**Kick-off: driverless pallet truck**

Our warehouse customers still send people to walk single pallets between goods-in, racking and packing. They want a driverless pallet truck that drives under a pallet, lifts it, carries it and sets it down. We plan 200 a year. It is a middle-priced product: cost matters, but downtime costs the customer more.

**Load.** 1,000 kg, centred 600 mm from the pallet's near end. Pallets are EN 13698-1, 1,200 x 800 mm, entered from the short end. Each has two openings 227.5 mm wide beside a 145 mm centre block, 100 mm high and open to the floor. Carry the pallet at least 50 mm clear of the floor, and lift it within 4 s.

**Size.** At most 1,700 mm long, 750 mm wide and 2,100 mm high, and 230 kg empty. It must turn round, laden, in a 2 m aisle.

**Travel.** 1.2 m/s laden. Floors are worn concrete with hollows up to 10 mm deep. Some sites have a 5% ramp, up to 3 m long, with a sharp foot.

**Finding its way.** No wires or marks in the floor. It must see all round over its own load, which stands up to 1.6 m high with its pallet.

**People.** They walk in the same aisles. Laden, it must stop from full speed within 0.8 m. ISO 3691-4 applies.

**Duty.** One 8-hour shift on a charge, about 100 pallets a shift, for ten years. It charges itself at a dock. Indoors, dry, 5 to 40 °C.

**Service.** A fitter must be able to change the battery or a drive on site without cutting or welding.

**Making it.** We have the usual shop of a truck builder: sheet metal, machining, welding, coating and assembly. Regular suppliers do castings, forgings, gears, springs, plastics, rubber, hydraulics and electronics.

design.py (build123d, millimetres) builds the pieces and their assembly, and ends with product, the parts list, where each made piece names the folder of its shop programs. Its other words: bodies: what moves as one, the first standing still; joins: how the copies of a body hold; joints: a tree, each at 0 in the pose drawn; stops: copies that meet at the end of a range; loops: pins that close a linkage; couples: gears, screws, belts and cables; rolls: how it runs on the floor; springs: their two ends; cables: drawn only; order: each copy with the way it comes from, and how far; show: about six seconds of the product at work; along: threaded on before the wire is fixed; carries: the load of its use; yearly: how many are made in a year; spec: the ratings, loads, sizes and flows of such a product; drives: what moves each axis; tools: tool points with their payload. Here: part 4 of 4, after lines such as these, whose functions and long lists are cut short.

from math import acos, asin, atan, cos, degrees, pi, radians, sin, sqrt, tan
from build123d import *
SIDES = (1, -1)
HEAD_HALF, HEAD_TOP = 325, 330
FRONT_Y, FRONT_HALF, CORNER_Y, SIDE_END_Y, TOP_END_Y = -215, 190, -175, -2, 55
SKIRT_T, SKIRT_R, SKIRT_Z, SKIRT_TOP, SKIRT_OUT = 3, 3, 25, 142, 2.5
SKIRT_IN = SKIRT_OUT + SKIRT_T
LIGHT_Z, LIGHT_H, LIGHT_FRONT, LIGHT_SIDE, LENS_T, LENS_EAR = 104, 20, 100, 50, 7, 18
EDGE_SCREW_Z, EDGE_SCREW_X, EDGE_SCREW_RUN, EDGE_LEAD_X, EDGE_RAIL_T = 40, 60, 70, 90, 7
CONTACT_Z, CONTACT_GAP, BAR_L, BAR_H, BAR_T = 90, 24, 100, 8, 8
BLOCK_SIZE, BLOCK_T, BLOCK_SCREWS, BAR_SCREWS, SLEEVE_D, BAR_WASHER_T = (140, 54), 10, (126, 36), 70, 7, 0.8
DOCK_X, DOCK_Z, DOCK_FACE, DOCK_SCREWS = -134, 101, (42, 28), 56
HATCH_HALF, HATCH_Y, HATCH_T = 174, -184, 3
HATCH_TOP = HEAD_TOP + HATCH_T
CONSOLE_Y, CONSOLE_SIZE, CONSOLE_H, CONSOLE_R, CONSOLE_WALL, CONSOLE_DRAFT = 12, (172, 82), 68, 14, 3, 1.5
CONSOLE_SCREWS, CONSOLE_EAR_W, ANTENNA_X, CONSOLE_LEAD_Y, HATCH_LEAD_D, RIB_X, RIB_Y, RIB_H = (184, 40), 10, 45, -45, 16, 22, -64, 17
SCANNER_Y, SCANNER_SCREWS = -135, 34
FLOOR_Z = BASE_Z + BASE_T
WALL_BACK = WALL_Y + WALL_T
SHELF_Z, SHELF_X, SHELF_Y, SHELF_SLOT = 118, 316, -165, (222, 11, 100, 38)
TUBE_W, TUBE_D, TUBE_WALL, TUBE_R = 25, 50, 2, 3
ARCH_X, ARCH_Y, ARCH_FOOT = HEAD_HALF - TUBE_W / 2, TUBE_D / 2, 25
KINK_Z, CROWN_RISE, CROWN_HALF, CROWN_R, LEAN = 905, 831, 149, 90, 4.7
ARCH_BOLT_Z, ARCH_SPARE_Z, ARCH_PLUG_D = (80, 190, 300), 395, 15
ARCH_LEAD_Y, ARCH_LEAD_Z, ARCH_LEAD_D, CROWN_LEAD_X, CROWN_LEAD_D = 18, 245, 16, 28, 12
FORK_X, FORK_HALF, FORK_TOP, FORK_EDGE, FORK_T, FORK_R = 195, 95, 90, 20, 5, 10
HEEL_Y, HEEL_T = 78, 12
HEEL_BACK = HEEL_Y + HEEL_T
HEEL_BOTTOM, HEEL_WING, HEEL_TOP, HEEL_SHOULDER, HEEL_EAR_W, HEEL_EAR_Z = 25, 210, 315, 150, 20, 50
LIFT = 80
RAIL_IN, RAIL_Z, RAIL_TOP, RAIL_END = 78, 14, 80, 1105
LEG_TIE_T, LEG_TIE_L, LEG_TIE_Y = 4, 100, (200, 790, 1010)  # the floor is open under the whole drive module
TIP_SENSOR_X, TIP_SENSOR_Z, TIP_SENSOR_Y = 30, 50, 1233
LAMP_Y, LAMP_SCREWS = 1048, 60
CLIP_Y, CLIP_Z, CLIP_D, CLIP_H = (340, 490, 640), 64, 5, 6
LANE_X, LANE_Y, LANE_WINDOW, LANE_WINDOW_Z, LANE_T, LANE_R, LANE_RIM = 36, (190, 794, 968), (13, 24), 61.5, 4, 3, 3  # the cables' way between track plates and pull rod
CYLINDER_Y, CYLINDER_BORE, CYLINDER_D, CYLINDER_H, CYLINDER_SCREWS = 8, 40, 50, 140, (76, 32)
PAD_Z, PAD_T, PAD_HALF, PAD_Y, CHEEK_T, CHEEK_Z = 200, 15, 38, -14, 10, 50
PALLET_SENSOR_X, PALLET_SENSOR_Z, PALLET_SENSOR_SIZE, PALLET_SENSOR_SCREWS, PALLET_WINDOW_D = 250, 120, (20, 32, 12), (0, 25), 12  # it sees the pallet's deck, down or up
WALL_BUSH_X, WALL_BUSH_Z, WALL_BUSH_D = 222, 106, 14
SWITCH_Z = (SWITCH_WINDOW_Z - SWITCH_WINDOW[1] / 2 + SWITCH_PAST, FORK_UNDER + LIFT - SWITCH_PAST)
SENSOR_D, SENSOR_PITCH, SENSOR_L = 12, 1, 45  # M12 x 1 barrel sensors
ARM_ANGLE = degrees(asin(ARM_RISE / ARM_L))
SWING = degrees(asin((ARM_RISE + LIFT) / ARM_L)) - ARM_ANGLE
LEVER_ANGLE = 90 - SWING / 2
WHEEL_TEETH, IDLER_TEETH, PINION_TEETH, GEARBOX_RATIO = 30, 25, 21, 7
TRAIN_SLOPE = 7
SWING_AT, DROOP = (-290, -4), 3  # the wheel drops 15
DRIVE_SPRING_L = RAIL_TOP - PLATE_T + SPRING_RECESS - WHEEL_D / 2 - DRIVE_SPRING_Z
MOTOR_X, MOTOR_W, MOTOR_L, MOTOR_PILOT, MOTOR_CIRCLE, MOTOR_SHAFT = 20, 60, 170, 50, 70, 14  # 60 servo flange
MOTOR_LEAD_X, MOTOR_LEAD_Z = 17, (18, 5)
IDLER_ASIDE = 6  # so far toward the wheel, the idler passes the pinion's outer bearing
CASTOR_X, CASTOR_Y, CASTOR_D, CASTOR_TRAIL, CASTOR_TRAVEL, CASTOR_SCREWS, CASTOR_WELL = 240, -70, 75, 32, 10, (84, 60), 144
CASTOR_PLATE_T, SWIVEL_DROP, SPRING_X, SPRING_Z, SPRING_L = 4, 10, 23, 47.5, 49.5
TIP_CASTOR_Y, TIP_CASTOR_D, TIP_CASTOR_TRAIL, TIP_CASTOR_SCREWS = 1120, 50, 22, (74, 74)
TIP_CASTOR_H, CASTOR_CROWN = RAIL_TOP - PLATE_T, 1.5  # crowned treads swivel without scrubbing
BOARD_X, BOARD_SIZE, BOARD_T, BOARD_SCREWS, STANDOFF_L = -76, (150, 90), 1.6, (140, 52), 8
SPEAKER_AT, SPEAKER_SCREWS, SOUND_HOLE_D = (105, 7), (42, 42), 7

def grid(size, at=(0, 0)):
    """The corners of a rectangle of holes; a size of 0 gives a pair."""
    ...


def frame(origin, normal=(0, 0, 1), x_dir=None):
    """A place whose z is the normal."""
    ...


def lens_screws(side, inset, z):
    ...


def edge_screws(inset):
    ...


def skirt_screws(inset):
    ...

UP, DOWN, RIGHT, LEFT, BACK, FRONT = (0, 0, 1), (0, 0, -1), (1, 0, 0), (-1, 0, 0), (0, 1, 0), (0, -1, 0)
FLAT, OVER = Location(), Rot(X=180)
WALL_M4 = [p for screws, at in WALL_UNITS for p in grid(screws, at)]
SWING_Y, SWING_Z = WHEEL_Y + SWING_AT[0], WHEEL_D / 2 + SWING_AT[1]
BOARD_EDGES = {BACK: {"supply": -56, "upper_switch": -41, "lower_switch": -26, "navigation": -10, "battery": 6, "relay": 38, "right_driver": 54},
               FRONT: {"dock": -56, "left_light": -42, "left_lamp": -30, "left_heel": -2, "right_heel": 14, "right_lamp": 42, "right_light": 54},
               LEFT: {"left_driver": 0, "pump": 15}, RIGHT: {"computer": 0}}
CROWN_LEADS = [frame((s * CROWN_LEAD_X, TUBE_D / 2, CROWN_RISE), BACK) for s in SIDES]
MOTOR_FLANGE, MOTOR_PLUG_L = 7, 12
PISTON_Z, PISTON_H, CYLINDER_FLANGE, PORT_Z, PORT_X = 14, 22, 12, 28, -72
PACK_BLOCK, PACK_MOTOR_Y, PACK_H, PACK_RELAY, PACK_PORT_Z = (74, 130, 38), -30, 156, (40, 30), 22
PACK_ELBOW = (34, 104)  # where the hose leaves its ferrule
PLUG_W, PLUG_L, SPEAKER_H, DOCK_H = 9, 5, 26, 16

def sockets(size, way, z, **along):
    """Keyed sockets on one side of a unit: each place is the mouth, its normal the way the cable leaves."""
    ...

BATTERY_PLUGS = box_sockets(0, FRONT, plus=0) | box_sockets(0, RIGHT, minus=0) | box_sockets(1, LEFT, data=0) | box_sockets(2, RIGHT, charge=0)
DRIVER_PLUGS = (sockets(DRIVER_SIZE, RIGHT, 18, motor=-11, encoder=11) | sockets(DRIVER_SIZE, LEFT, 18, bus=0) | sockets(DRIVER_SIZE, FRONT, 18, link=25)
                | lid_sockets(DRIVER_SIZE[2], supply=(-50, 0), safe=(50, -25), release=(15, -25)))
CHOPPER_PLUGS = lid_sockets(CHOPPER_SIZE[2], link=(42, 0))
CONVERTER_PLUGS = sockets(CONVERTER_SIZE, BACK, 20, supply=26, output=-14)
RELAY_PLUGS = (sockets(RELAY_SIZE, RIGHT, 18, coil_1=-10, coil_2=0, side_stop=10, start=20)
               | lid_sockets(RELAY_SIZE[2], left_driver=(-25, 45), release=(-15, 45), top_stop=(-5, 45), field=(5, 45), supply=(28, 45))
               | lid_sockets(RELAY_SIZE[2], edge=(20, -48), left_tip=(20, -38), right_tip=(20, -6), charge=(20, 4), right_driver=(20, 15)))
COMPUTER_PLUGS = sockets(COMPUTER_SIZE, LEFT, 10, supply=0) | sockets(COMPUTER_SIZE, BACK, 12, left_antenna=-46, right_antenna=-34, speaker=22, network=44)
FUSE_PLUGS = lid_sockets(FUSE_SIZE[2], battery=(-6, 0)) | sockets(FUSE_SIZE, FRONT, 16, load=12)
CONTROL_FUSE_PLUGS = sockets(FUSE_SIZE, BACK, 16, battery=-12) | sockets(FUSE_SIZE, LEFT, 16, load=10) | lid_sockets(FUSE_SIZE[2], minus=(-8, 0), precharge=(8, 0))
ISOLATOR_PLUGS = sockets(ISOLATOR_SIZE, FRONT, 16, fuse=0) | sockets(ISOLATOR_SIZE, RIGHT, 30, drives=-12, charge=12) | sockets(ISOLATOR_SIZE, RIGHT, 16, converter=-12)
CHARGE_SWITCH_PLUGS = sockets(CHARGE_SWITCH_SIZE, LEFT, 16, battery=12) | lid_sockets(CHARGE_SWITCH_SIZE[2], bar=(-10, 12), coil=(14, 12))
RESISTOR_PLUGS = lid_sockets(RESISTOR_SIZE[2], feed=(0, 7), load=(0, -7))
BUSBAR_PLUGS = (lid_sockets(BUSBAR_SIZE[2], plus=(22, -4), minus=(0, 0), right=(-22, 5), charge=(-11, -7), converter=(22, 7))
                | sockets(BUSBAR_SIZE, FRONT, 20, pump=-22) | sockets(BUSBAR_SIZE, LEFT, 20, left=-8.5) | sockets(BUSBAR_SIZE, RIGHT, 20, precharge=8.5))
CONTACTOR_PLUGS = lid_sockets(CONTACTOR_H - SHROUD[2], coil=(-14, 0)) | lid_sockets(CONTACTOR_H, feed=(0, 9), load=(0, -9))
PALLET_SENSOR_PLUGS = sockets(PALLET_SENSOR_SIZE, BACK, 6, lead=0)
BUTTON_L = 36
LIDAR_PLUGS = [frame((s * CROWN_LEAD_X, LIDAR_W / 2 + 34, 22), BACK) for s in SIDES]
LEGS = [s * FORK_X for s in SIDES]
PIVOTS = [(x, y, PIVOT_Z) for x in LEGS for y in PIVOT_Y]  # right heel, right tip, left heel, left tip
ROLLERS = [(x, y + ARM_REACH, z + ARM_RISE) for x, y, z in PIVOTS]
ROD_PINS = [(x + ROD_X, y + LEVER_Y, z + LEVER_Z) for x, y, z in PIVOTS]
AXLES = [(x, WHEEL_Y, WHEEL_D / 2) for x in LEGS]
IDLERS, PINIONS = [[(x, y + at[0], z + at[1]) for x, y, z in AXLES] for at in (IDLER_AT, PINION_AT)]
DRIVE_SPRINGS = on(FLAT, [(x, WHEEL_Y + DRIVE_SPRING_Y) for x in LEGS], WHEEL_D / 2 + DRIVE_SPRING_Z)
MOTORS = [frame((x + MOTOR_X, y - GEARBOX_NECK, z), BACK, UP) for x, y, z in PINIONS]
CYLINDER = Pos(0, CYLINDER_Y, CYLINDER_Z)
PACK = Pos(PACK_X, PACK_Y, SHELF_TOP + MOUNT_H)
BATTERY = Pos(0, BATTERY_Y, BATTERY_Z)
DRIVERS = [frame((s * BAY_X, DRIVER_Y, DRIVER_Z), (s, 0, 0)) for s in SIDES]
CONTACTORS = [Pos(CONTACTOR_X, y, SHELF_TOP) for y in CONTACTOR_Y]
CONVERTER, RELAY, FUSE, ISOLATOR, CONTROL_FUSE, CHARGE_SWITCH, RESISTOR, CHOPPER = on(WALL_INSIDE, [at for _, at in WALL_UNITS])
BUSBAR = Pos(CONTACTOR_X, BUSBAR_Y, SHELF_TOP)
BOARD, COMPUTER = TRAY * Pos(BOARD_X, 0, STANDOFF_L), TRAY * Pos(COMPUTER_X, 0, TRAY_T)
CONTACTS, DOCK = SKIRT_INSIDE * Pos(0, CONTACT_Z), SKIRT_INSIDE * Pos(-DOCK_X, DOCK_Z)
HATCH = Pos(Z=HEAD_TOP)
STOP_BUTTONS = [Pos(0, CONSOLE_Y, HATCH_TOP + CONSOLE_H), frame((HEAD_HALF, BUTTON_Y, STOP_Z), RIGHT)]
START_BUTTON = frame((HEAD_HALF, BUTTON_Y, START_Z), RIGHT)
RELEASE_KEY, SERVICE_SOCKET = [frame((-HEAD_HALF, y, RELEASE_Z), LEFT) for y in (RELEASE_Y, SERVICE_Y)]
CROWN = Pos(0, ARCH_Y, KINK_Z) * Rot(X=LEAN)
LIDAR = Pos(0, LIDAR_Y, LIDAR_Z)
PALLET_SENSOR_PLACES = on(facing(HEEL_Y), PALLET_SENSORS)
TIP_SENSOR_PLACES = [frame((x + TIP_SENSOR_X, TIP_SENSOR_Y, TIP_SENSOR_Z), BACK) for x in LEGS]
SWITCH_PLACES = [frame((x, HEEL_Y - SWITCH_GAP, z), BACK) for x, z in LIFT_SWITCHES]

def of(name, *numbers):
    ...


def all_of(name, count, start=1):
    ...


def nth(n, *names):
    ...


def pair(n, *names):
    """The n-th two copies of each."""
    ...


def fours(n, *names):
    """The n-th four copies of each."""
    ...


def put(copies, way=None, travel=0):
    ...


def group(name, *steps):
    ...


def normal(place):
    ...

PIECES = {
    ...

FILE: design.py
    "Block screw": {"bought": "ISO7380 M4x12", "finish": "blackened steel"}, "Console screw": {"bought": "ISO7380 M3x6", "finish": "blackened steel"},
}

LEG_NAMES = {1: "right", 2: "left"}
CRANK_NAMES = {1: "right heel", 2: "right tip", 3: "left heel", 4: "left tip"}
BODIES = {"chassis": ["Base plate-1", "Rear wall-1"],
          "forks": [*pair(1, "Fork", "Fork nose", "Fork tip", "Heel gusset", "Lift cheek", "Ball seat", "Guide shoe", "Guide pad", "Pallet sensor"), *nth(1, "Heel plate", "Lift pad", "Piston rod", "Piston screw"),
                    *all_of("Deck doubler", 4), *all_of("Track plate", 8), *all_of("Heel screw", 8), *all_of("Sensor screw", 4)]}
JOINTS = [{"name": "lift", "type": "slide", "on": "chassis", "moves": "forks", "at": [0, CYLINDER_Y, PAD_Z], "axis": UP, "range": [0, LIFT]}]
STOPS = [{"joint": "lift", "at": at, "between": ["Piston rod-1", "Lift cylinder-1"]} for at in (0, LIFT)]
LOOPS, COUPLES, DRIVES, SPRINGS, WHEELS, JOINS = [], [], [], [], [], []


def hinge(name, carrier, at, copies, axis=RIGHT, **more):
    BODIES[name] = copies
    JOINTS.append({"name": name, "type": "hinge", "on": carrier, "moves": name, "at": list(at), "axis": axis, **more})


def join(how, first, *others):
    JOINS.extend([first, other, how] for other in others)


# The welds are MIG, but for the cover's TIG seam. That one, and the seams that the arch is bolted over, are dressed flush.
join("weld", "Base plate-1", "Rear wall-1", "Cylinder seat-1", *pair(1, "Bulkhead", "Side post"), *all_of("Lug", 10))
join("weld", "Rear wall-1", "Cylinder seat-1", *pair(1, "Bulkhead", "Side post", "Castor shelf", "Gear rail", "Block rail"))
join("weld", "Heel plate-1", "Lift pad-1", *pair(1, "Fork", "Heel gusset", "Lift cheek"))
join("weld", "Lift pad-1", *pair(1, "Lift cheek"))
join("weld", "Crown-1", "Right arch leg-1", "Left arch leg-1", "Lidar plate-1")
join("weld", "Lidar plate-1", "Lidar guard-1")
join("weld", "Cover band-1", "Cover top-1")
join("weld", "Hatch-1", "Handle-1")
join("press", "Electrical tray-1", *all_of("Standoff", 6), *all_of("Clinch nut", 4))
join("snap", "Crown-1", *pair(1, "Grommet"))
join("snap", "Hatch-1", "Hatch grommet-1")
join("snap", "Rear wall-1", *pair(1, "Wall bush"))
join("glue", "Base plate-1", *pair(1, "Battery pad"))
join("glue", "Rear wall-1", *pair(1, "Wall edging"))

for k, name in CRANK_NAMES.items():
    hinge(f"{name} crank", "chassis", PIVOTS[k - 1], nth(k, "Crank boss", "Crank arm", "Roller pin", "Rod pin") + pair(k, "Crank ear", "Pivot bush", "Roller race", "Roller clip"), range=[0, SWING])
    hinge(f"{name} rollers", f"{name} crank", ROLLERS[k - 1], pair(k, "Track roller"))
    LOOPS.append({"between": ["forks", f"{name} rollers"], "type": "slot", "at": list(ROLLERS[k - 1]), "axis": RIGHT, "along": BACK})
    join("weld", f"Deck doubler-{k}", *pair(k, "Track plate"))  # the tip's rollers carry the fork; the heel's are pulled up by their slots, and drive the rod
    # MIG through the full thickness, the saddles bevelled first: the arm from both sides; the outer ear from its inner side, with a cap under 4 high, where the rod's eye passes; then the inner ear from its free side. The roots are checked.
    join("weld", f"Crank boss-{k}", f"Crank arm-{k}", *pair(k, "Crank ear"))
    join("press", f"Crank boss-{k}", *pair(k, "Pivot bush"))
    join("press", f"Rod pin-{k}", *pair(k, "Crank ear"))

for n, side in LEG_NAMES.items():
    x, castor_x = LEGS[n - 1], SIDES[n - 1] * CASTOR_X
    hinge(f"{side} rod", f"{side} heel crank", ROD_PINS[2 * n - 2], nth(n, "Pull rod") + pair(n, "Eye bush"), range=[-SWING, 0])
    LOOPS.append({"between": [f"{side} rod", f"{side} tip crank"], "at": list(ROD_PINS[2 * n - 1]), "axis": RIGHT})

    swing, spring = f"{side} swing", DRIVE_SPRINGS[n - 1]
    hinge(swing, "chassis", (x, SWING_Y, SWING_Z), nth(n, "Gear case", "Gear cover", "Cover dowel", "Bearing block", "Nose block", "Idler pin", "Gearbox", "Motor", "Droop screw, thread lock")
          + pair(n, "Axle bearing outer", "Pinion bearing outer", "Frame screw, thread lock", "Trunnion", "Trunnion screw, thread lock") + fours(n, "Ring dowel", "Gearbox screw", "Motor screw", "Gear cover screw"), range=[-DROOP, 0])
    STOPS += [{"joint": swing, "at": 0, "between": nth(n, "Nose block", "Leg bridge")}, {"joint": swing, "at": -DROOP, "between": nth(n, "Droop screw, thread lock", "Gear rail")}]
    SPRINGS.append({"copy": f"Drive spring-{n}", "from": [swing, list(spring.position)], "to": ["chassis", list((spring * Pos(Z=DRIVE_SPRING_L)).position)]})
    hinge(f"{side} wheel", swing, AXLES[n - 1], nth(n, "Axle", "Wheel hub", "Tyre", "Wheel key", "Wheel gear", "End washer", "Axle screw, thread lock") + pair(n, "Gear key", "Axle bearing inner"))  # the gear case is packed with grease
    hinge(f"{side} idler", swing, IDLERS[n - 1], nth(n, "Idler", "Needle bearing"))
    hinge(f"{side} pinion", swing, PINIONS[n - 1], nth(n, "Pinion", "Gearbox output") + pair(n, "Pinion bearing inner"))
    hinge(f"{side} rotor", swing, MOTORS[n - 1].position, nth(n, "Motor rotor", "Gearbox input", "Clamp screw"), BACK)
    COUPLES += [{"follows": f"{side} idler", "drive": f"{side} wheel", "ratio": -WHEEL_TEETH / IDLER_TEETH, "between": nth(n, "Idler", "Wheel gear")},
                {"follows": f"{side} pinion", "drive": f"{side} idler", "ratio": -IDLER_TEETH / PINION_TEETH, "between": nth(n, "Pinion", "Idler")},
                {"follows": f"{side} rotor", "drive": f"{side} pinion", "ratio": GEARBOX_RATIO, "between": nth(n, "Gearbox input", "Gearbox output"), "unit": True}]
    DRIVES.append({"joint": f"{side} wheel", "by": nth(n, "Motor", "Motor rotor"), "rated": 17, "peak": 51, "speed": 1720, "brake": True})  # 1.91 and 5.7 N m, 10:1, 90 %

    hinge(f"{side} castor", "chassis", (castor_x, CASTOR_Y, SHELF_Z - SWIVEL_DROP), [f"Castor yoke-{n}"] + pair(n, "Castor spring"), UP)
    BODIES[f"{side} castor axle"] = [f"Castor axle-{n}"]
    JOINTS.append({"name": f"{side} suspension", "type": "slide", "on": f"{side} castor", "moves": f"{side} castor axle", "at": [castor_x, CASTOR_Y + CASTOR_TRAIL, CASTOR_D / 2], "axis": UP, "range": [0, CASTOR_TRAVEL]})
    STOPS += [{"joint": f"{side} suspension", "at": at, "between": nth(n, "Castor axle", "Castor yoke")} for at in (0, CASTOR_TRAVEL)]
    for copy, (u, y) in zip(pair(n, "Castor spring"), grid((2 * SPRING_X, 0), (castor_x, CASTOR_Y + CASTOR_TRAIL))):
        SPRINGS.append({"copy": copy, "from": [f"{side} castor axle", [u, y, SPRING_Z]], "to": [f"{side} castor", [u, y, SPRING_Z + SPRING_L]]})
    hinge(f"{side} castor wheel", f"{side} castor axle", (castor_x, CASTOR_Y + CASTOR_TRAIL, CASTOR_D / 2), [f"Castor wheel-{n}"])
    hinge(f"{side} tip castor", "chassis", (x, TIP_CASTOR_Y, TIP_CASTOR_H - SWIVEL_DROP), [f"Tip castor yoke-{n}"], UP)
    WHEELS += [[f"{side} wheel", f"Tyre-{n}"], [f"{side} castor wheel", f"Castor wheel-{n}"]]
    for k, copy in enumerate(pair(n, "Tip castor wheel"), 1):
        hinge(f"{side} tip wheel {k}", f"{side} tip castor", (x, TIP_CASTOR_Y + TIP_CASTOR_TRAIL, TIP_CASTOR_D / 2), [copy])
        WHEELS.append([f"{side} tip wheel {k}", copy])

    join("weld", f"Castor shelf-{n}", f"Bulkhead-{n}", f"Side post-{n}")
    for rail in nth(n, "Gear rail", "Block rail"):
        join("weld", rail, *all_of("Leg tie", 3, 3 * n - 2), *nth(n, "Leg bridge", "Tip plate"))
    for k in range(3 * n - 2, 3 * n + 1):
        join("weld", f"Leg tie-{k}", f"Cable guide-{k}")
        join("glue", f"Cable guide-{k}", f"Guide edging-{k}")
    join("weld", f"Spring seat-{n}", *nth(n, "Leg bridge", "Gear rail"))
    join("glue", f"Bulkhead-{n}", *pair(n, "Bulkhead edging"))
    join("weld", f"Tip plate-{n}", f"Nose plate-{n}")
    join("weld", f"Fork-{n}", f"Fork nose-{n}", f"Fork tip-{n}", f"Heel gusset-{n}", *pair(n, "Deck doubler"))
    join("weld", f"Fork nose-{n}", f"Fork tip-{n}")
    join("press", f"Pull rod-{n}", *pair(n, "Eye bush"))
    join("press", f"Block rail-{n}", f"Swing bush-{2 * n - 1}")
    join("press", f"Gear rail-{n}", f"Swing bush-{2 * n}")
    join("press", f"Gear case-{n}", f"Axle bearing outer-{2 * n - 1}", *nth(n, "Idler pin", "Cover dowel"))
    join("press", f"Nose block-{n}", *fours(n, "Ring dowel"))
    join("press", f"Axle-{n}", f"Wheel gear-{n}", *pair(n, "Axle bearing inner"))
    join("press", f"Pinion-{n}", *pair(n, "Pinion bearing inner"))
    join("press", f"Idler-{n}", f"Needle bearing-{n}")
    join("overmould", f"Tyre-{n}", f"Wheel hub-{n}")
    join("clamp", f"Gearbox input-{n}", f"Motor rotor-{n}")  # the gearbox's own clamping hub
    join("glue", f"LED strip-{n}", f"Light lens-{n}")  # self-adhesive
    join("press", f"{side.title()} arch leg-1", f"Tube cap-{n}")
    join("snap", f"{side.title()} arch leg-1", f"Cable bush-{n}", *all_of("Hole plug", 4, 4 * n - 3))
    join("snap", f"Block rail-{n}", *all_of("Cable clip", 3, 3 * n - 2))

DRIVES.append({"joint": "lift", "by": ["Lift cylinder-1", "Piston rod-1"], "rated": 12000, "peak": 13200, "speed": 25, "brake": True})  # 95 bar; the relief, at 105, refuses more than 1.25 times the payload; the check valve holds


def drive_module(n):
    return [
        group(f"wheel {n}", put([f"Wheel hub-{n}"]), put([f"Tyre-{n}"], RIGHT, 75)),
        group(f"axle {n}", put([f"Axle-{n}"]), put([f"Wheel key-{n}"], UP, 10), put([f"@wheel {n}"], RIGHT, 90), put(nth(2 * n, "Axle bearing outer", "Axle bearing inner"), RIGHT, 15)),
        group(f"geared motor {n}", put(nth(n, "Gearbox", "Gearbox output", "Gearbox input")), put(nth(n, "Motor", "Motor rotor"), FRONT, 35), put(all_of("Motor screw", 4, 4 * n - 3), FRONT, 165),
              put([f"Clamp screw-{n}"], UP, 40)),
        group(f"pinion {n}", put([f"Pinion-{n}"]), put(nth(2 * n - 1, "Pinion bearing outer", "Pinion bearing inner"), RIGHT, 15)),
        group(f"idler {n}", put([f"Idler-{n}"]), put([f"Needle bearing-{n}"], LEFT, 20)),
        group(f"nose {n}", put([f"Nose block-{n}"]), put(fours(n, "Ring dowel")[:2], RIGHT, 15), put(fours(n, "Ring dowel")[2:], LEFT, 15)),
        # The pinion takes its outer bearing while an anvil reaches its back through the gearbox's open pilot bore.
        # Once the gearbox is screwed on, the idler goes in nearer the wheel and slides behind that bearing into mesh; its pin follows.
        group(f"drive {n}", put([f"Gear case-{n}"]), put([f"Cover dowel-{n}"], LEFT, 40), put(nth(2 * n - 1, "Axle bearing outer", "Axle bearing inner"), RIGHT, 20),
              put([f"@pinion {n}"], RIGHT, 45), put(nth(2 * n, "Pinion bearing outer", "Pinion bearing inner"), LEFT, 10), put([f"@geared motor {n}"], RIGHT, 40), put(fours(n, "Gearbox screw"), LEFT, 55),
              {"put": [f"@idler {n}"], "path": [[0, IDLER_ASIDE * cos(radians(TRAIN_SLOPE)), -IDLER_ASIDE * sin(radians(TRAIN_SLOPE))], [-25, 0, 0]]}, put([f"Idler pin-{n}"], LEFT, 40),
              put([f"@axle {n}"], RIGHT, 40), put(pair(n, "Gear key"), LEFT, 25), put([f"Wheel gear-{n}"], LEFT, 25), put([f"End washer-{n}"], LEFT, 10), put([f"Axle screw, thread lock-{n}"], LEFT, 15),
              put([f"Gear cover-{n}"], LEFT, 10), put(fours(n, "Gear cover screw"), LEFT, 20),
              put([f"@nose {n}"], RIGHT, 15), put([f"Bearing block-{n}"], RIGHT, 20), put(pair(n, "Frame screw, thread lock"), RIGHT, 145), put([f"Drive spring-{n}"], UP, 30)),
        # For service the forks are raised, the droop screw and the two trunnions come out, and the module drops out below.
        put([f"Swing bush-{2 * n - 1}"], LEFT, 12), put([f"Swing bush-{2 * n}"], RIGHT, 12), put([f"@drive {n}"], DOWN, 80),
        *[put([f"{name}-{k}"], way, 40) for k, way in ((2 * n - 1, RIGHT), (2 * n, LEFT)) for name in ("Trunnion", "Trunnion screw, thread lock")], put([f"Droop screw, thread lock-{n}"], LEFT, 30),
        put(nth(n, "Castor plate", "Castor yoke", "Castor axle", "Castor wheel") + pair(n, "Castor spring"), DOWN, 120), put(all_of("Castor screw, thread lock", 4, 4 * n - 3), DOWN, 110),
        put(nth(n, "Tip castor plate", "Tip castor yoke") + pair(n, "Tip castor wheel"), DOWN, 75), put(all_of("Tip castor screw, thread lock", 4, 4 * n - 3), DOWN, 75)]


def linkage(n):
    heel, tip, steps = 2 * n - 1, 2 * n, []
    for k in (heel, tip):
        steps += [group(f"crank {k}", put([f"Crank boss-{k}"]), put([f"Crank arm-{k}"], [0, cos(radians(ARM_ANGLE)), sin(radians(ARM_ANGLE))], 25),
                        *[put([ear], [0, cos(radians(LEVER_ANGLE)), sin(radians(LEVER_ANGLE))], 25) for ear in pair(k, "Crank ear")[::-1]], put([f"Pivot bush-{2 * k - 1}"], RIGHT, 25), put([f"Pivot bush-{2 * k}"], LEFT, 25))]
    return steps + [group(f"linkage {n}", put([f"Pull rod-{n}"]), put(pair(n, "Eye bush"), RIGHT, 25),
                          put([f"@crank {heel}"], DOWN, 60), put([f"@crank {tip}"], DOWN, 60), put(pair(n, "Rod pin"), RIGHT, 40))]


def into_slots(k, way):
    return {"put": nth(k, "Roller race", "Track roller"), "path": [[17 * way, 0, 0], [0, 0, -70]]}


ORDER = [
    put(["Rear wall-1"]), put(["Base plate-1"], FRONT, 20), put(["Cylinder seat-1"], FRONT, 280), put(pair(1, "Bulkhead"), UP, 310), put(pair(1, "Side post"), UP, 310),
    put(all_of("Lug", 10), UP, 310), put(pair(1, "Castor shelf"), FRONT, 230), put(pair(1, "Gear rail", "Block rail"), BACK, 20), put(all_of("Leg tie", 6), DOWN, 20), put(all_of("Cable guide", 6), UP, 70),
    put(pair(1, "Leg bridge"), UP, 50), put(pair(1, "Spring seat"), UP, 20), put(pair(1, "Tip plate"), UP, 20), put(pair(1, "Nose plate"), DOWN, 20), put(all_of("Cable clip", 6), LEFT, 20),
    put(all_of("Guide edging", 6), FRONT, 10), put(pair(1, "Wall edging", "Wall bush"), BACK, 20), put(pair(1, "Bulkhead edging"), RIGHT, 15), put(pair(2, "Bulkhead edging"), LEFT, 15), put(pair(1, "Battery pad"), UP, 310),
    *drive_module(1), *drive_module(2),
    put(["Tip lamp-1"], RIGHT, 180), put(["Tip lamp-2"], LEFT, 180), put(all_of("Lamp screw", 4), UP, 70),
    put(pair(1, "Infrared sensor", "Lift switch"), BACK, 50), put(all_of("Sensor nut", 4), BACK, 35),
    put(pair(1, "Guide rail"), BACK, 20), put(all_of("Guide screw", 10), BACK, 35),
    put(["Speaker-1"], UP, 310), put(all_of("Speaker screw", 4), UP, 310),
    put(["Lift cylinder-1", "Piston rod-1"], UP, 290), put(all_of("Cylinder screw", 4), UP, 300), put(["Ball seat-1"], UP, 140),

    *linkage(1), *linkage(2),
    group("forks", put(["Heel plate-1"]), put(pair(1, "Fork"), BACK, 20), put(all_of("Deck doubler", 4), DOWN, 70), put(all_of("Track plate", 8), DOWN, 70), put(pair(1, "Fork nose"), BACK, 20), put(pair(1, "Fork tip"), UP, 20),
          put(pair(1, "Heel gusset"), BACK, 20), put(pair(1, "Lift cheek"), FRONT, 20), put(["Lift pad-1"], UP, 50),
          put(pair(1, "Guide pad", "Guide shoe", "Pallet sensor"), FRONT, 20), put(all_of("Heel screw", 8), BACK, 30), put(all_of("Sensor screw", 4), FRONT, 25),
          *[into_slots(k, 1 if k % 2 else -1) for k in range(1, 9)], put(["@linkage 1"], DOWN, 80), put(["@linkage 2"], DOWN, 80),
          {"put": all_of("Roller pin", 4), "path": [[-57, 0, 0], [0, 0, -70]]}, put(all_of("Roller clip", 8), DOWN, 70)),
    put(["@forks"], UP, 320), put(pair(1, "Pivot pin"), RIGHT, 190), put(pair(2, "Pivot pin"), LEFT, 190), put(all_of("Pivot clip", 4), DOWN, 40),
    put(["Ball seat-2"], UP, 120), put(["Piston screw-1"], UP, 160),

    put(nth(1, "Converter", "Safety relay", "Main fuse", "Control fuse", "Isolator", "Charge switch", "Precharge resistor", "Brake chopper"), FRONT, 270), put(all_of("Unit screw, thread lock", len(WALL_M4)), FRONT, 270),
    put(["Servo driver-1"], RIGHT, 170), put(all_of("Unit screw, thread lock", 4, len(WALL_M4) + 1), RIGHT, 170), put(["Servo driver-2"], LEFT, 170), put(all_of("Unit screw, thread lock", 4, len(WALL_M4) + 5), LEFT, 170),
    put(pair(1, "Contactor") + ["Distribution block-1"], UP, 210), put(all_of("Unit screw, thread lock", 6, len(WALL_M4) + 9), UP, 210),
    put(all_of("Pack mount", 4), UP, 220), {"put": ["Power pack-1"], "path": [[0, 0, 5], [0, -36, 0], [0, 0, 200]]}, put(all_of("Pack screw", 4), UP, 200),
    group("tray", put(["Electrical tray-1"]), put(all_of("Standoff", 6) + all_of("Clinch nut", 4), BACK, 15), put(["IO board-1", "Computer-1"], FRONT, 20), put(all_of("Board screw", 6) + all_of("Computer screw", 4), FRONT, 40)),
    put(["@tray"], FRONT, 50), put(all_of("Tray screw, thread lock", 4), FRONT, 50),

    *[group(f"light {n}", put([f"Light lens-{n}"]), put([f"LED strip-{n}"], [-s, 1, 0], 20)) for n, s in zip(LEG_NAMES, SIDES)],
    group("contacts", put(["Contact block-1"]), put(pair(1, "Contact bar"), FRONT, 10), put(all_of("Bar sleeve", 4), BACK, 15), put(all_of("Bar washer", 4), BACK, 5), put(all_of("Bar screw", 4), BACK, 20)),
    group("skirt", put(["Skirt-1"]), put(["@light 1"], [-0.8, 0.6, 0], 40), put(["@light 2"], [0.8, 0.6, 0], 40),
          *[put([f"Lens screw-{k + 1}"], normal(p), 15) for k, p in enumerate(p for s in SIDES for p in lens_screws(s, 0, 0))],
          put(["Safety edge-1"], FRONT, 20), *[put([f"Edge screw-{k + 1}"], normal(p), 15) for k, p in enumerate(edge_screws(0))],
          put(["@contacts"], BACK, 20), put(all_of("Block screw", 4), FRONT, 20), put(["Dock transceiver-1"], BACK, 20), put(pair(1, "Dock screw"), BACK, 25)),
    put(["@skirt"], FRONT, 230), *[put([f"Skirt screw, thread lock-{k + 1}"], normal(p), 20) for k, p in enumerate(skirt_screws(0))],

    group("arch", put(["Crown-1"]), put(["Right arch leg-1", "Left arch leg-1"], DOWN, 20), put(["Lidar plate-1"], FRONT, 20), put(["Lidar guard-1"], UP, 30),
          put(pair(1, "Tube cap"), DOWN, 20), put(pair(1, "Grommet"), normal(CROWN * CROWN_LEADS[0]), 10)),
    put(["@arch"], UP, 320), put(all_of("Arch screw, thread lock", 3), RIGHT, 45), put(all_of("Arch screw, thread lock", 3, 4), LEFT, 45), put(all_of("Hole plug", 4), RIGHT, 10), put(all_of("Hole plug", 4, 5), LEFT, 10),
    put(["Cable bush-1"], LEFT, 18), {"put": ["Cable bush-2"], "path": [[14, 0, 0], [0, 0, 110]]},
    put(["Lidar seat-1"], UP, 100), put(["Navigation lidar-1", "Lidar beacon window-1"], UP, 150), put(all_of("Lidar screw", 4), DOWN, 40),

    put(["Battery-1"], UP, 310), put(["Battery strap-1"], UP, 60), put(pair(1, "Strap screw"), UP, 70),
    group("cover", put(["Cover band-1"]), put(["Cover top-1"], UP, 10), put(["Stop switch-2", "Stop button-2"], RIGHT, 45), put(["Start button-1"], RIGHT, 45), put(of("Button nut", 2, 3), LEFT, 45),
          put(nth(1, "Release switch", "Service socket"), LEFT, 45), put(of("Button nut", 4, 5), RIGHT, 45)),
    put(["@cover"], UP, 220), put(of("Cover screw", 5, 6), UP, 20), put(["Cover screw-7"], RIGHT, 20), put(["Cover screw-8"], LEFT, 20),
    group("console", put(["Console-1"]), put(["Stop switch-1", "Stop button-1"], UP, 45), put(["Button nut-1"], DOWN, 70)),
    group("hatch", put(["Hatch-1"]), put(["Handle-1"], UP, 30), put(pair(1, "Antenna") + ["Obstacle lidar-1"], UP, 15), put(all_of("Obstacle lidar screw", 4) + pair(1, "Antenna nut"), DOWN, 15),
          put(["Hatch grommet-1"], UP, 10), put(["@console"], UP, 60), put(all_of("Console screw", 4), UP, 80)),
    put(["@hatch"], UP, 30), put(all_of("Cover screw", 4), UP, 20)]


# ---- Cables. Only the motors' and the pallet sensors' cross a joint. Cables that run together are tied into looms.

BEND = 3.25  # radius over diameter
RED, BLUE, GREY, POWER, DATA, DARK = "red rubber", "blue rubber", "grey rubber", "#e07818 rubber", "green rubber", "black rubber"


def lead(d, finish, start, corners, end, body="chassis"):
    """A cable from a socket on the body to one on the chassis. A fourth number in a corner is its own radius."""
    points = [start.position, *[Vector(*corner[:3]) for corner in corners], end.position]
    ways = [(b - a).normalized() for a, b in zip(points, points[1:])]
    stations = [(points[0], ways[0])]
    for corner, at, before, after in zip(corners, points[1:], ways, ways[1:]):
        run = (corner[3] if len(corner) > 3 else BEND * d) * tan(radians(before.get_angle(after)) / 2)
        stations += [(at - before * run, before), (at + after * run, after)]
    apart = [now for last, now in zip(stations, stations[1:]) if min((now[0] - last[0]).length, (now[0] - points[-1]).length) > 2]
    return {"d": d, "finish": finish, "through": [["chassis" if k else body, [round(v, 2) for v in at], [round(v, 4) for v in way]] for k, (at, way) in enumerate([stations[0], *apart, (points[-1], ways[-1])])]}


def placed(place, sockets_of):
    return {name: place * socket for name, socket in sockets_of.items()}


BOARD_PLUG_Z = 5
battery, converter, relay, computer = placed(BATTERY, BATTERY_PLUGS), placed(CONVERTER, CONVERTER_PLUGS), placed(RELAY, RELAY_PLUGS), placed(COMPUTER, COMPUTER_PLUGS)
fuse, control_fuse, isolator, busbar = placed(FUSE, FUSE_PLUGS), placed(CONTROL_FUSE, CONTROL_FUSE_PLUGS), placed(ISOLATOR, ISOLATOR_PLUGS), placed(BUSBAR, BUSBAR_PLUGS)
charge_switch, resistor, chopper = placed(CHARGE_SWITCH, CHARGE_SWITCH_PLUGS), placed(RESISTOR, RESISTOR_PLUGS), placed(CHOPPER, CHOPPER_PLUGS)

contactors, drivers = [placed(p, CONTACTOR_PLUGS) for p in CONTACTORS], [placed(p, DRIVER_PLUGS) for p in DRIVERS]
board = {name: BOARD * socket * Pos(Z=-PLUG_L - 2) for edge, along in BOARD_EDGES.items() for name, socket in sockets(BOARD_SIZE, edge, BOARD_PLUG_Z, **along).items()}
motors = [{name: p * Pos(z, MOTOR_LEAD_X, -MOTOR_L - MOTOR_PLUG_L) * OVER for name, z in zip(("motor", "encoder"), MOTOR_LEAD_Z)} for p in MOTORS]
pack = placed(PACK, {"port": frame((*PACK_ELBOW, PACK_PORT_Z), RIGHT), "supply": frame((0, PACK_MOTOR_Y - PACK_RELAY[1] / 2, PACK_H - 8), FRONT), "coils": frame((PACK_RELAY[0] / 2, PACK_MOTOR_Y, PACK_H - 8), RIGHT)})
cylinder_port = CYLINDER * frame((PORT_X, 0, PORT_Z), LEFT)
tip_sensors, lift_switches = [[p * OVER * Pos(Z=SENSOR_L) for p in places] for places in (TIP_SENSOR_PLACES, SWITCH_PLACES)]
pallet_sensors = [p * PALLET_SENSOR_PLUGS["lead"] for p in PALLET_SENSOR_PLACES]
top_stop, side_stop, start_button, key_back, socket_back = [p * OVER * Pos(Z=BUTTON_L) for p in (*STOP_BUTTONS, START_BUTTON, RELEASE_KEY, SERVICE_SOCKET)]
release_key = placed(key_back, {"relay": Pos(0, 6), "feed": Pos(-6, 0), "left_brake": Pos(0, 0), "right_brake": Pos(6, 0)})
service_socket = placed(socket_back, {"charge": Pos(-4, 0), "release": Pos(6, 0)})
charge_lugs = [CONTACTS * frame((-BAR_SCREWS / 2 - 3, s * CONTACT_GAP / 2, BLOCK_T + 4), LEFT) for s in SIDES]  # ring lugs under the screws
corner_lights = [frame((s * (HEAD_HALF - SKIRT_IN - LENS_T - 2.5), CORNER_Y + LIGHT_SIDE - 15, LIGHT_Z), (-s, 0, 0)) for s in SIDES]
antennas = [HATCH * Pos(s * ANTENNA_X, CONSOLE_Y, HATCH_T - 8) * OVER for s in SIDES]
obstacle_lidar = Pos(0, SCANNER_Y, HATCH_TOP) * OVER
navigation_lidar = [LIDAR * p for p in LIDAR_PLUGS]
dock, speaker = DOCK * frame((0, DOCK_FACE[1] / 2, 11), BACK), Pos(*SPEAKER_AT, FLOOR_Z + SPEAKER_H)
safety_edge = frame((EDGE_LEAD_X, FRONT_Y + SKIRT_OUT, EDGE_SCREW_Z), BACK)
SENSOR_LANE, LAMP_LANE, LANE_Z = LANE_X - 3, LANE_X + 3, 54  # through the cable guides, over the crank bosses
CLIP_X, SENSOR_CLIP_Z, LAMP_CLIP_Z, DIP = RAIL_IN - CLIP_H / 2, CLIP_Z + 2.5, CLIP_Z - 2.5, 14  # along the rail, over the bearing block
tip_lamps = [frame((x + LAMP_LANE, LAMP_Y - 8, RAIL_Z + LEG_TIE_T + 6), FRONT) for x in LEGS]


def past_the_drive(x, lane, z, at):
    """Out of the lane, under the pull rod, along the rail's clips, and back; at: where it turns."""
    stations = [(lane, LANE_Z), (CLIP_X, z - DIP), (CLIP_X, z), (CLIP_X, z), (CLIP_X, z - DIP), (lane, LANE_Z)]
    return [(x + u, y, height) for (u, height), y in zip(stations, at)]


def from_tip_sensor(x):
    return [(x + TIP_SENSOR_X, 1178, TIP_SENSOR_Z), (x + 64, 1160, LANE_Z), (x + 64, 1040, LANE_Z), (x + SENSOR_LANE, 984, LANE_Z), *past_the_drive(x, SENSOR_LANE, SENSOR_CLIP_Z, (772, 722, 694, 296, 268, 222))]


def from_tip_lamp(x):
    return [(x + LAMP_LANE, 1026, RAIL_Z + LEG_TIE_T + 6), (x + LAMP_LANE, 980, LANE_Z), *past_the_drive(x, LAMP_LANE, LAMP_CLIP_Z, (782, 722, 692, 298, 268, 208))]


def from_motor(x, name, z):
    """A free length behind the plug, for the module's swing; then it steps to its height in the cable guide."""
    return [(x + MOTOR_X + MOTOR_LEAD_X, 252, motors[0][name].position.Z), (x + MOTOR_X + MOTOR_LEAD_X, 232, z)]


def from_pallet_sensor(side):
    """A loop that rolls between heel plate and rear wall as the forks rise, always behind the wing; then through its bush."""
    top, y = HEEL_WING - 10, (WALL_BACK + HEEL_Y) / 2 + 1
    return [(side * PALLET_SENSOR_X, pallet_sensors[0].position.Y, top), (side * WALL_BUSH_X, y, top), (side * WALL_BUSH_X, y, WALL_BUSH_Z)]


def down_the_arch(side):
    """From the lidar through a grommet, and inside crown and leg, past the leg's screws."""
    crown = lambda x, y, z: tuple((CROWN * Pos(side * x, y, z)).position)
    plug, y = navigation_lidar[SIDES.index(side)].position, ARCH_LEAD_Y - ARCH_Y
    return [(plug.X, plug.Y + 19, plug.Z), crown(CROWN_LEAD_X, TUBE_D / 2 + 17, CROWN_RISE), crown(CROWN_LEAD_X, y, CROWN_RISE), (*crown(CROWN_HALF, y, CROWN_RISE), CROWN_R), crown(ARCH_X, y, 0),
            (side * (ARCH_X + 4.5), ARCH_LEAD_Y, ARCH_SPARE_Z), (side * (ARCH_X + 4.5), ARCH_LEAD_Y, ARCH_LEAD_Z)]


# Rails
#   48 V, battery (51.2 V, 40 Ah): 63 A fuse, isolator, two contactors in series, distribution block; 10 mm2. 47 A rated, 100 A for a second.
#     The block fuses each of its three 2.5 mm2 branches with 25 A. 100 ohm, from the control fuse, charge the drivers before the contactors close.
#   48 V, charge, 20 A: contact bars, charge contactor with its 32 A fuse, then isolator and main fuse; 10 mm2. The bars are dead until the truck has docked.
#   48 V, hand charger, 20 A: two poles of the service socket, straight to the battery's charge-only port; 2.5 mm2. It needs no contactor, fuse or controller
#     of the truck's, and wakes a battery that has cut out.
#   24 V, brake release, 1 A: a hand-held pack on the service socket's other two poles, through the release key to each driver's brake terminals.
#   24 V, converter (150 W, fed from the isolator through the 10 A control fuse, ahead of the contactors): 4.4 A into the IO board, which fuses and shares it.
#   3.3 V: step-down module on the IO board, 0.1 A.
# Drives
#   Each wheel motor: its servo driver (48 V from the block, 2 x 2.5 mm2; 24 V and CAN from the IO board). One cable carries the three
#   phases (16 A, 48 A peak) and the brake, a second the encoder. A lead from the safety controller gives each driver its stop signal, both channels
#   of safe torque off and the brake's 24 V, and brings back the wheel's speed.
#   The brake chopper hangs on the drivers' common 48 V, behind the contactors. It takes a whole laden stop (2.2 kW, 0.9 kJ) if the battery is full, cold or cut off.
#   Power pack: 48 V from the block, 15 A. Its relay and the lowering valve are switched by two outputs of the IO board.
# Stops (category 1)
#   Both stop buttons, the safety edge, the obstacle lidar's stop field and the two tip sensors are inputs of the safety controller.
#   On a stop the motors brake at 1.5 m/s2 (1800 N of their 2550): 0.6 m from 1.2 m/s, laden. At standstill, or as soon as the speed leaves that ramp,
#   the controller cuts torque, brake feed and both contactors, whose mirror contacts it reads. The brakes alone give 2000 N, 1.66 m/s2: 0.55 m.
#   One more output feeds the pump's relay and the lowering valve by way of the IO board, so that a stop also halts the forks on their way down.
#   Buttons, edge and stop field latch until the start button is pressed: the truck never goes on by itself after any of them.
#   Within 630 of the edge the lidar's plane passes over a lying person. So at every speed the stop field reaches 750 ahead, and nobody gets under the plane
#   without a latched stop; and every start head first creeps over those 630 at 0.1 m/s, guarded by the edge. The warning field, to 1400, slows the truck
#   and lets it wait short of the stop field.
#   From 0.1 m/s the truck runs on 13.3 mm after the edge switches, of its 25 of overtravel. Only at that speed, at the dock, is the field muted;
#   the dock's sprung contacts reach over the edge.
#   Forks first the controller allows 0.3 m/s. The tip sensors count only then, never for the lift; after them the truck goes on 2 s after the way is clear.
#   It closes the charge contactor only at standstill, once the dock has answered.
#   To push the truck by hand, the release key has the controller cut the torque and feed the brakes. On a dead truck its other contacts feed them from the service socket.
# Sensors and signs
#   Lift switches and tip sensors are on while they see nothing: a broken lead never reads as an end of the stroke, or as a clear way.
#   A lift switch reports 13 short of its end; pump or valve run on for that, by time.
#   Two pallet sensors and two lift switches: inputs of the IO board. Lights and beacon: its outputs.
#   Computer, battery, safety controller and dock transceiver: CAN, through the IO board. Navigation lidar: Ethernet to the computer, which also has speaker and antennas.
CABLES = [
    # 48 V
    lead(6, RED, battery["plus"], [(120, -94, 286), (76, -94, 286), (76, -52, 286), (58, -26, 286)], fuse["battery"]),
    lead(6, RED, fuse["load"], [(76, 22, 234), (118, 22, 234)], isolator["fuse"]),
    lead(6, RED, isolator["drives"], [(184, 8, 274), (255, -46, 274)], contactors[0]["feed"]),
    lead(6, RED, contactors[0]["load"], [(255, -64, 214), (255, -104, 214)], contactors[1]["feed"]),
    lead(6, RED, contactors[1]["load"], [(255, -122, 210), (277, -154, 210)], busbar["plus"]),
    lead(6, BLUE, battery["minus"], [(206, -52, 286), (255, -72, 286), (255, -72, 240), (255, -150, 240)], busbar["minus"]),
    lead(7, POWER, busbar["right"], [(233, -145, 205)], drivers[0]["supply"]),
    lead(7, POWER, busbar["left"], [(182, -158.5, 146), (182, -206, 146), (-180, -206, 146), (-194, -196, 146), (-226, -196, 146), (-226, -196, 205), (-226, -145, 205)], drivers[1]["supply"]),
    lead(7, POWER, busbar["pump"], [(233, -194, 146), (233, -194, 280), (184, -194, 280), (170, -180, 280), (-152, -180, 280), (-164, -180, 289), (-256, -180, 289)], pack["supply"]),
    lead(3, RED, isolator["converter"], [(203, 22, 274)], control_fuse["battery"]),
    lead(3, BLUE, busbar["converter"], [(277, -143, 228), (266, -110, 228), (266, -26, 228), (207, -26, 215)], control_fuse["minus"]),
    lead(4, POWER, control_fuse["load"], [(170, 22, 225), (170, -5, 225), (170, -5, 305), (84, -5, 305), (56, -5, 318), (-56, -5, 318), (-82, 18, 318)], converter["supply"]),
    lead(3, RED, control_fuse["precharge"], [(223, -8, 215), (270, -8, 197)], resistor["feed"]),
    lead(3, RED, resistor["load"], [(270, 4, 183), (270, 4, 146), (302, -30, 146), (302, -141.5, 146)], busbar["precharge"]),
    lead(6, RED, charge_lugs[0], [(54, -195.5, 102), (68, -184, 102), (190, -184, 102), (190, -184, 298), (230, -144, 298)], charge_switch["bar"]),
    lead(6, RED, charge_switch["battery"], [(196, 22, 298), (174, 8, 298)], isolator["charge"]),
    lead(6, BLUE, charge_lugs[1], [(54, -195.5, 78), (68, -184, 78), (198, -184, 78), (198, -184, 200), (244, -157, 200)], busbar["charge"]),
    lead(7, POWER, service_socket["charge"], [(-250, -94, 300), (-200, -94, 304), (-66, -94, 304), (-66, -44, 286)], battery["charge"]),
    lead(7, POWER, drivers[1]["link"], [(-182, -70, 288)], chopper["link"]),
    # Drives
    lead(7, POWER, motors[0]["motor"], [*from_motor(LEGS[0], "motor", 67), (232, 24, 67), (232, 24, 194), (182, 24, 194)], drivers[0]["motor"], "right swing"),
    lead(5, DATA, motors[0]["encoder"], [*from_motor(LEGS[0], "encoder", 60), (232, 26, 60), (182, 26, 60), (182, 26, 216)], drivers[0]["encoder"], "right swing"),
    lead(4, GREY, board["right_driver"], [(-22, -188, 274), (116, -188, 274), (126, -182, 274), (182, -182, 274), (182, -182, 205)], drivers[0]["bus"]),
    lead(7, POWER, motors[1]["motor"], [*from_motor(LEGS[1], "motor", 67), (-158, 62, 67), (-182, 48, 67), (-182, -2, 67), (-182, -2, 216)], drivers[1]["motor"], "left swing"),
    lead(5, DATA, motors[1]["encoder"], [*from_motor(LEGS[1], "encoder", 60), (-158, 70, 60), (-146, 58, 60), (-146, 32, 60), (-146, 32, 152), (-146, -10, 152), (-182, -10, 152), (-182, -10, 194)], drivers[1]["encoder"], "left swing"),
    lead(4, GREY, board["left_driver"], [(-182, -188, 205)], drivers[1]["bus"]),
    lead(4, GREY, board["pump"], [(-214, -188, 220), (-214, -116, 220), (-214, -116, 289)], pack["coils"]),
    # The lift's pressure hose, thermoplastic DN 4 for 250 bar, least bend radius 25, stands among the cables
    lead(8, DARK, pack["port"], [(-122, 18, 163, 35), (-122, 8, 81, 35)], cylinder_port),
    # 24 V and data
    lead(5, POWER, converter["output"], [(-122, 18, 296), (-170, 18, 296), (-170, -188, 296), (-132, -188, 296)], board["supply"]),
    lead(4, GREY, board["computer"], [], computer["supply"]),
    lead(4, GREY, board["battery"], [(-70, -188, 290), (-70, -150, 290), (-52, -150, 290), (-44, -150, 286)], battery["data"]),
    lead(4, GREY, board["dock"], [(-132, -188, 152), (-134, -188, 144), (-134, -188, 136), (-134, -198.5, 126)], dock),
    lead(5, DARK, navigation_lidar[1], [*down_the_arch(-1), (-200, 18, 245), (-200, -188, 245), (-200, -188, 302), (-86, -188, 302)], board["navigation"]),
    lead(5, DARK, navigation_lidar[0], [*down_the_arch(1), (246, 18, 245), (246, -190, 245), (246, -190, 288), (124, -190, 288)], computer["network"]),
    lead(3, GREY, speaker, [(105, 7, 80), (148, 7, 80), (148, 7, 145), (168, 7, 145), (168, -168, 145), (168, -168, 294), (168, -194, 294), (102, -194, 294), (102, -194, 266), (102, -190, 260)], computer["speaker"]),
    # Leads from the hatch and the cover lie in loops, so that either can be lifted off and laid aside while still plugged
    lead(3, DARK, antennas[0], [(45, 12, 313), (45, -58, 313), (132, -58, 313), (132, -82, 313), (46, -82, 313), (46, -194, 313), (46, -194, 266), (46, -190, 260)], computer["right_antenna"]),
    lead(3, DARK, antennas[1], [(-45, 12, 313), (-45, -58, 313), (-132, -58, 313), (-132, -82, 313), (-68, -82, 313), (-68, -194, 313), (34, -194, 313), (34, -194, 266), (34, -190, 260)], computer["left_antenna"]),
    lead(4, GREY, top_stop, [(0, 12, 346), (0, -45, 346), (0, -45, 319), (-125, -45, 319), (-125, -72, 323), (90, -72, 323), (90, -13, 323), (90, -13, 205)], relay["top_stop"]),
    lead(4, GREY, obstacle_lidar, [(0, -135, 318), (-120, -135, 318), (-120, -108, 318), (100, -108, 318), (100, -13, 318), (100, -13, 205)], relay["field"]),
    lead(4, GREY, side_stop, [(275, -76, 178), (275, -49, 178), (275, -49, 308), (275, -22, 308), (275, -22, 170), (168, -22, 170), (168, 20, 170)], relay["side_stop"]),
    lead(4, GREY, start_button, [(275, -76, 214), (275, -76, 316), (275, -15, 316), (275, -15, 180), (168, -15, 180), (168, 20, 180)], relay["start"]),
    lead(4, GREY, release_key["relay"], [(-274, -45, 306), (-274, -72, 323), (-274, -168, 323), (-240, -168, 323), (-240, -54, 323), (-152, -54, 323), (-152, -13, 323), (80, -13, 323), (80, -13, 205)], relay["release"]),
    lead(4, GREY, service_socket["release"], [(-274, -84, 300), (-274, -51, 300)], release_key["feed"]),
    lead(4, GREY, release_key["left_brake"], [(-266, -45, 300), (-266, -72, 316), (-266, -160, 316), (-232, -160, 316), (-232, -110, 316), (-215, -80, 316), (-215, -80, 230)], drivers[1]["release"]),
    lead(4, GREY, release_key["right_brake"], [(-260, -39, 300), (-260, -72, 311), (-260, -154, 311), (-226, -154, 311), (-226, -62, 311), (-152, -62, 311), (-152, -18, 306), (152, -18, 306),
                                               (152, -80, 306), (215, -80, 306), (215, -80, 180)], drivers[0]["release"]),
    # Stop circuit
    lead(4, GREY, board["relay"], [(-38, -188, 294), (152, -188, 294), (152, -160, 294), (152, -160, 205), (152, -13, 205), (123, -13, 205)], relay["supply"]),
    lead(4, GREY, safety_edge, [(90, -184, 40), (152, -184, 40), (152, -130, 40), (152, -130, 112), (152, -13, 112), (115, -13, 112)], relay["edge"]),
    lead(4, GREY, relay["right_driver"], [(115, -13, 175), (215, -13, 175), (215, -45, 180)], drivers[0]["safe"]),
    lead(4, GREY, relay["left_driver"], [(70, -13, 205), (70, -13, 318), (-152, -13, 318), (-152, -54, 318), (-215, -54, 318), (-215, -45, 230)], drivers[1]["safe"]),
    lead(4, GREY, relay["coil_1"], [(212, 20, 150), (212, -55, 150), (212, -55, 190), (241, -55, 190)], contactors[0]["coil"]),
    lead(4, GREY, relay["coil_2"], [(206, 20, 160), (206, -113, 160), (206, -113, 190), (241, -113, 190)], contactors[1]["coil"]),
    lead(4, GREY, relay["charge"], [(115, -13, 164), (222, -13, 164), (222, -42, 164), (222, -42, 308), (254, -42, 308), (254, -18, 298)], charge_switch["coil"]),
    lead(4, GREY, tip_sensors[0], [*from_tip_sensor(LEGS[0]), (228, 20, 54), (190, 0, 54), (190, 0, 132), (186, -13, 154), (115, -13, 154)], relay["right_tip"]),
    lead(4, GREY, tip_sensors[1], [*from_tip_sensor(LEGS[1]), (-162, 62, 54), (-151, 50, 54), (-151, -70, 54), (-151, -70, 122), (-151, -176, 122), (152, -176, 122), (152, -13, 122), (115, -13, 122)], relay["left_tip"]),
    # Sensors and lights
    lead(4, GREY, lift_switches[0], [(-272, 14, SWITCH_Z[0]), (-272, 14, 238), (-200, 14, 238), (-200, -194, 238), (-200, -194, 284), (-102, -194, 284), (-102, -194, 266), (-102, -188, 256)], board["lower_switch"]),
    lead(4, GREY, lift_switches[1], [(-200, -166, SWITCH_Z[1]), (-200, -182, 176), (-154, -182, 176), (-154, -182, 266), (-140, -182, 266), (-132, -184, 266), (-117, -188, 266)], board["upper_switch"]),
    lead(4, GREY, tip_lamps[0], [*from_tip_lamp(LEGS[0]), (234, 18, 54), (234, 18, 138), (174, 18, 138), (174, -188, 138), (-34, -188, 138)], board["right_lamp"]),
    lead(4, GREY, pallet_sensors[0], [*from_pallet_sensor(1), (222, 10, 106), (222, 10, 134), (182, 10, 134), (182, -188, 134), (182, -188, 108), (-62, -188, 108)], board["right_heel"], "forks"),
    lead(3, GREY, corner_lights[0], [(288, -140, 104), (288, -168, 104), (288, -168, 132), (206, -168, 132), (206, -192, 132), (-22, -192, 132), (-22, -192, 148), (-22, -188, 154)], board["right_light"]),
    lead(4, GREY, tip_lamps[1], [*from_tip_lamp(LEGS[1]), (-156, 78, 54), (-152, 70, 54), (-152, 56, 54), (-152, 50, 74), (-152, -62, 74), (-152, -62, 128), (-152, -188, 128), (-106, -188, 128)], board["left_lamp"]),
    lead(4, GREY, pallet_sensors[1], [*from_pallet_sensor(-1), (-222, 0, 106), (-222, 0, 136), (-222, -188, 136), (-154, -188, 136), (-154, -188, 108), (-78, -188, 108)], board["left_heel"], "forks"),
    lead(3, GREY, corner_lights[1], [(-248, -140, 104), (-248, -182, 104), (-118, -182, 104), (-118, -182, 146), (-118, -188, 154)], board["left_light"]),
]

product = {
    "name": "Laser-guided pallet AGV with sensor arch",
    "yearly": 200,
    "pieces": PIECES, "bodies": BODIES, "joins": JOINS, "joints": JOINTS, "stops": STOPS, "loops": LOOPS, "couples": COUPLES, "springs": SPRINGS, "drives": DRIVES,
    "rolls": {"along": FRONT, "wheels": WHEELS},
    "tools": [{"on": f"Fork-{n}", "at": [x, HEEL_BACK + 600, FORK_TOP], "payload_kg": 500} for n, x in zip(LEG_NAMES, LEGS)],
    "carries": [{"on": pair(1, "Fork"), "newtons": 9810}],
    "cables": CABLES,
    "order": ORDER,
    "show": [{"light": True, "seconds": 0.3}, {"move": {"roll": -500}, "seconds": 1.3}, {"move": {"lift": LIFT}, "seconds": 1.6}, {"move": {"roll": 400}, "seconds": 1.6}, {"move": {"lift": 0}, "seconds": 1.3}],
    "spec": {"size": [2 * HEAD_HALF, 1498, 1866], "grams": 200000, "volts": 48, "watts": 220, "run_hours": 8},
}
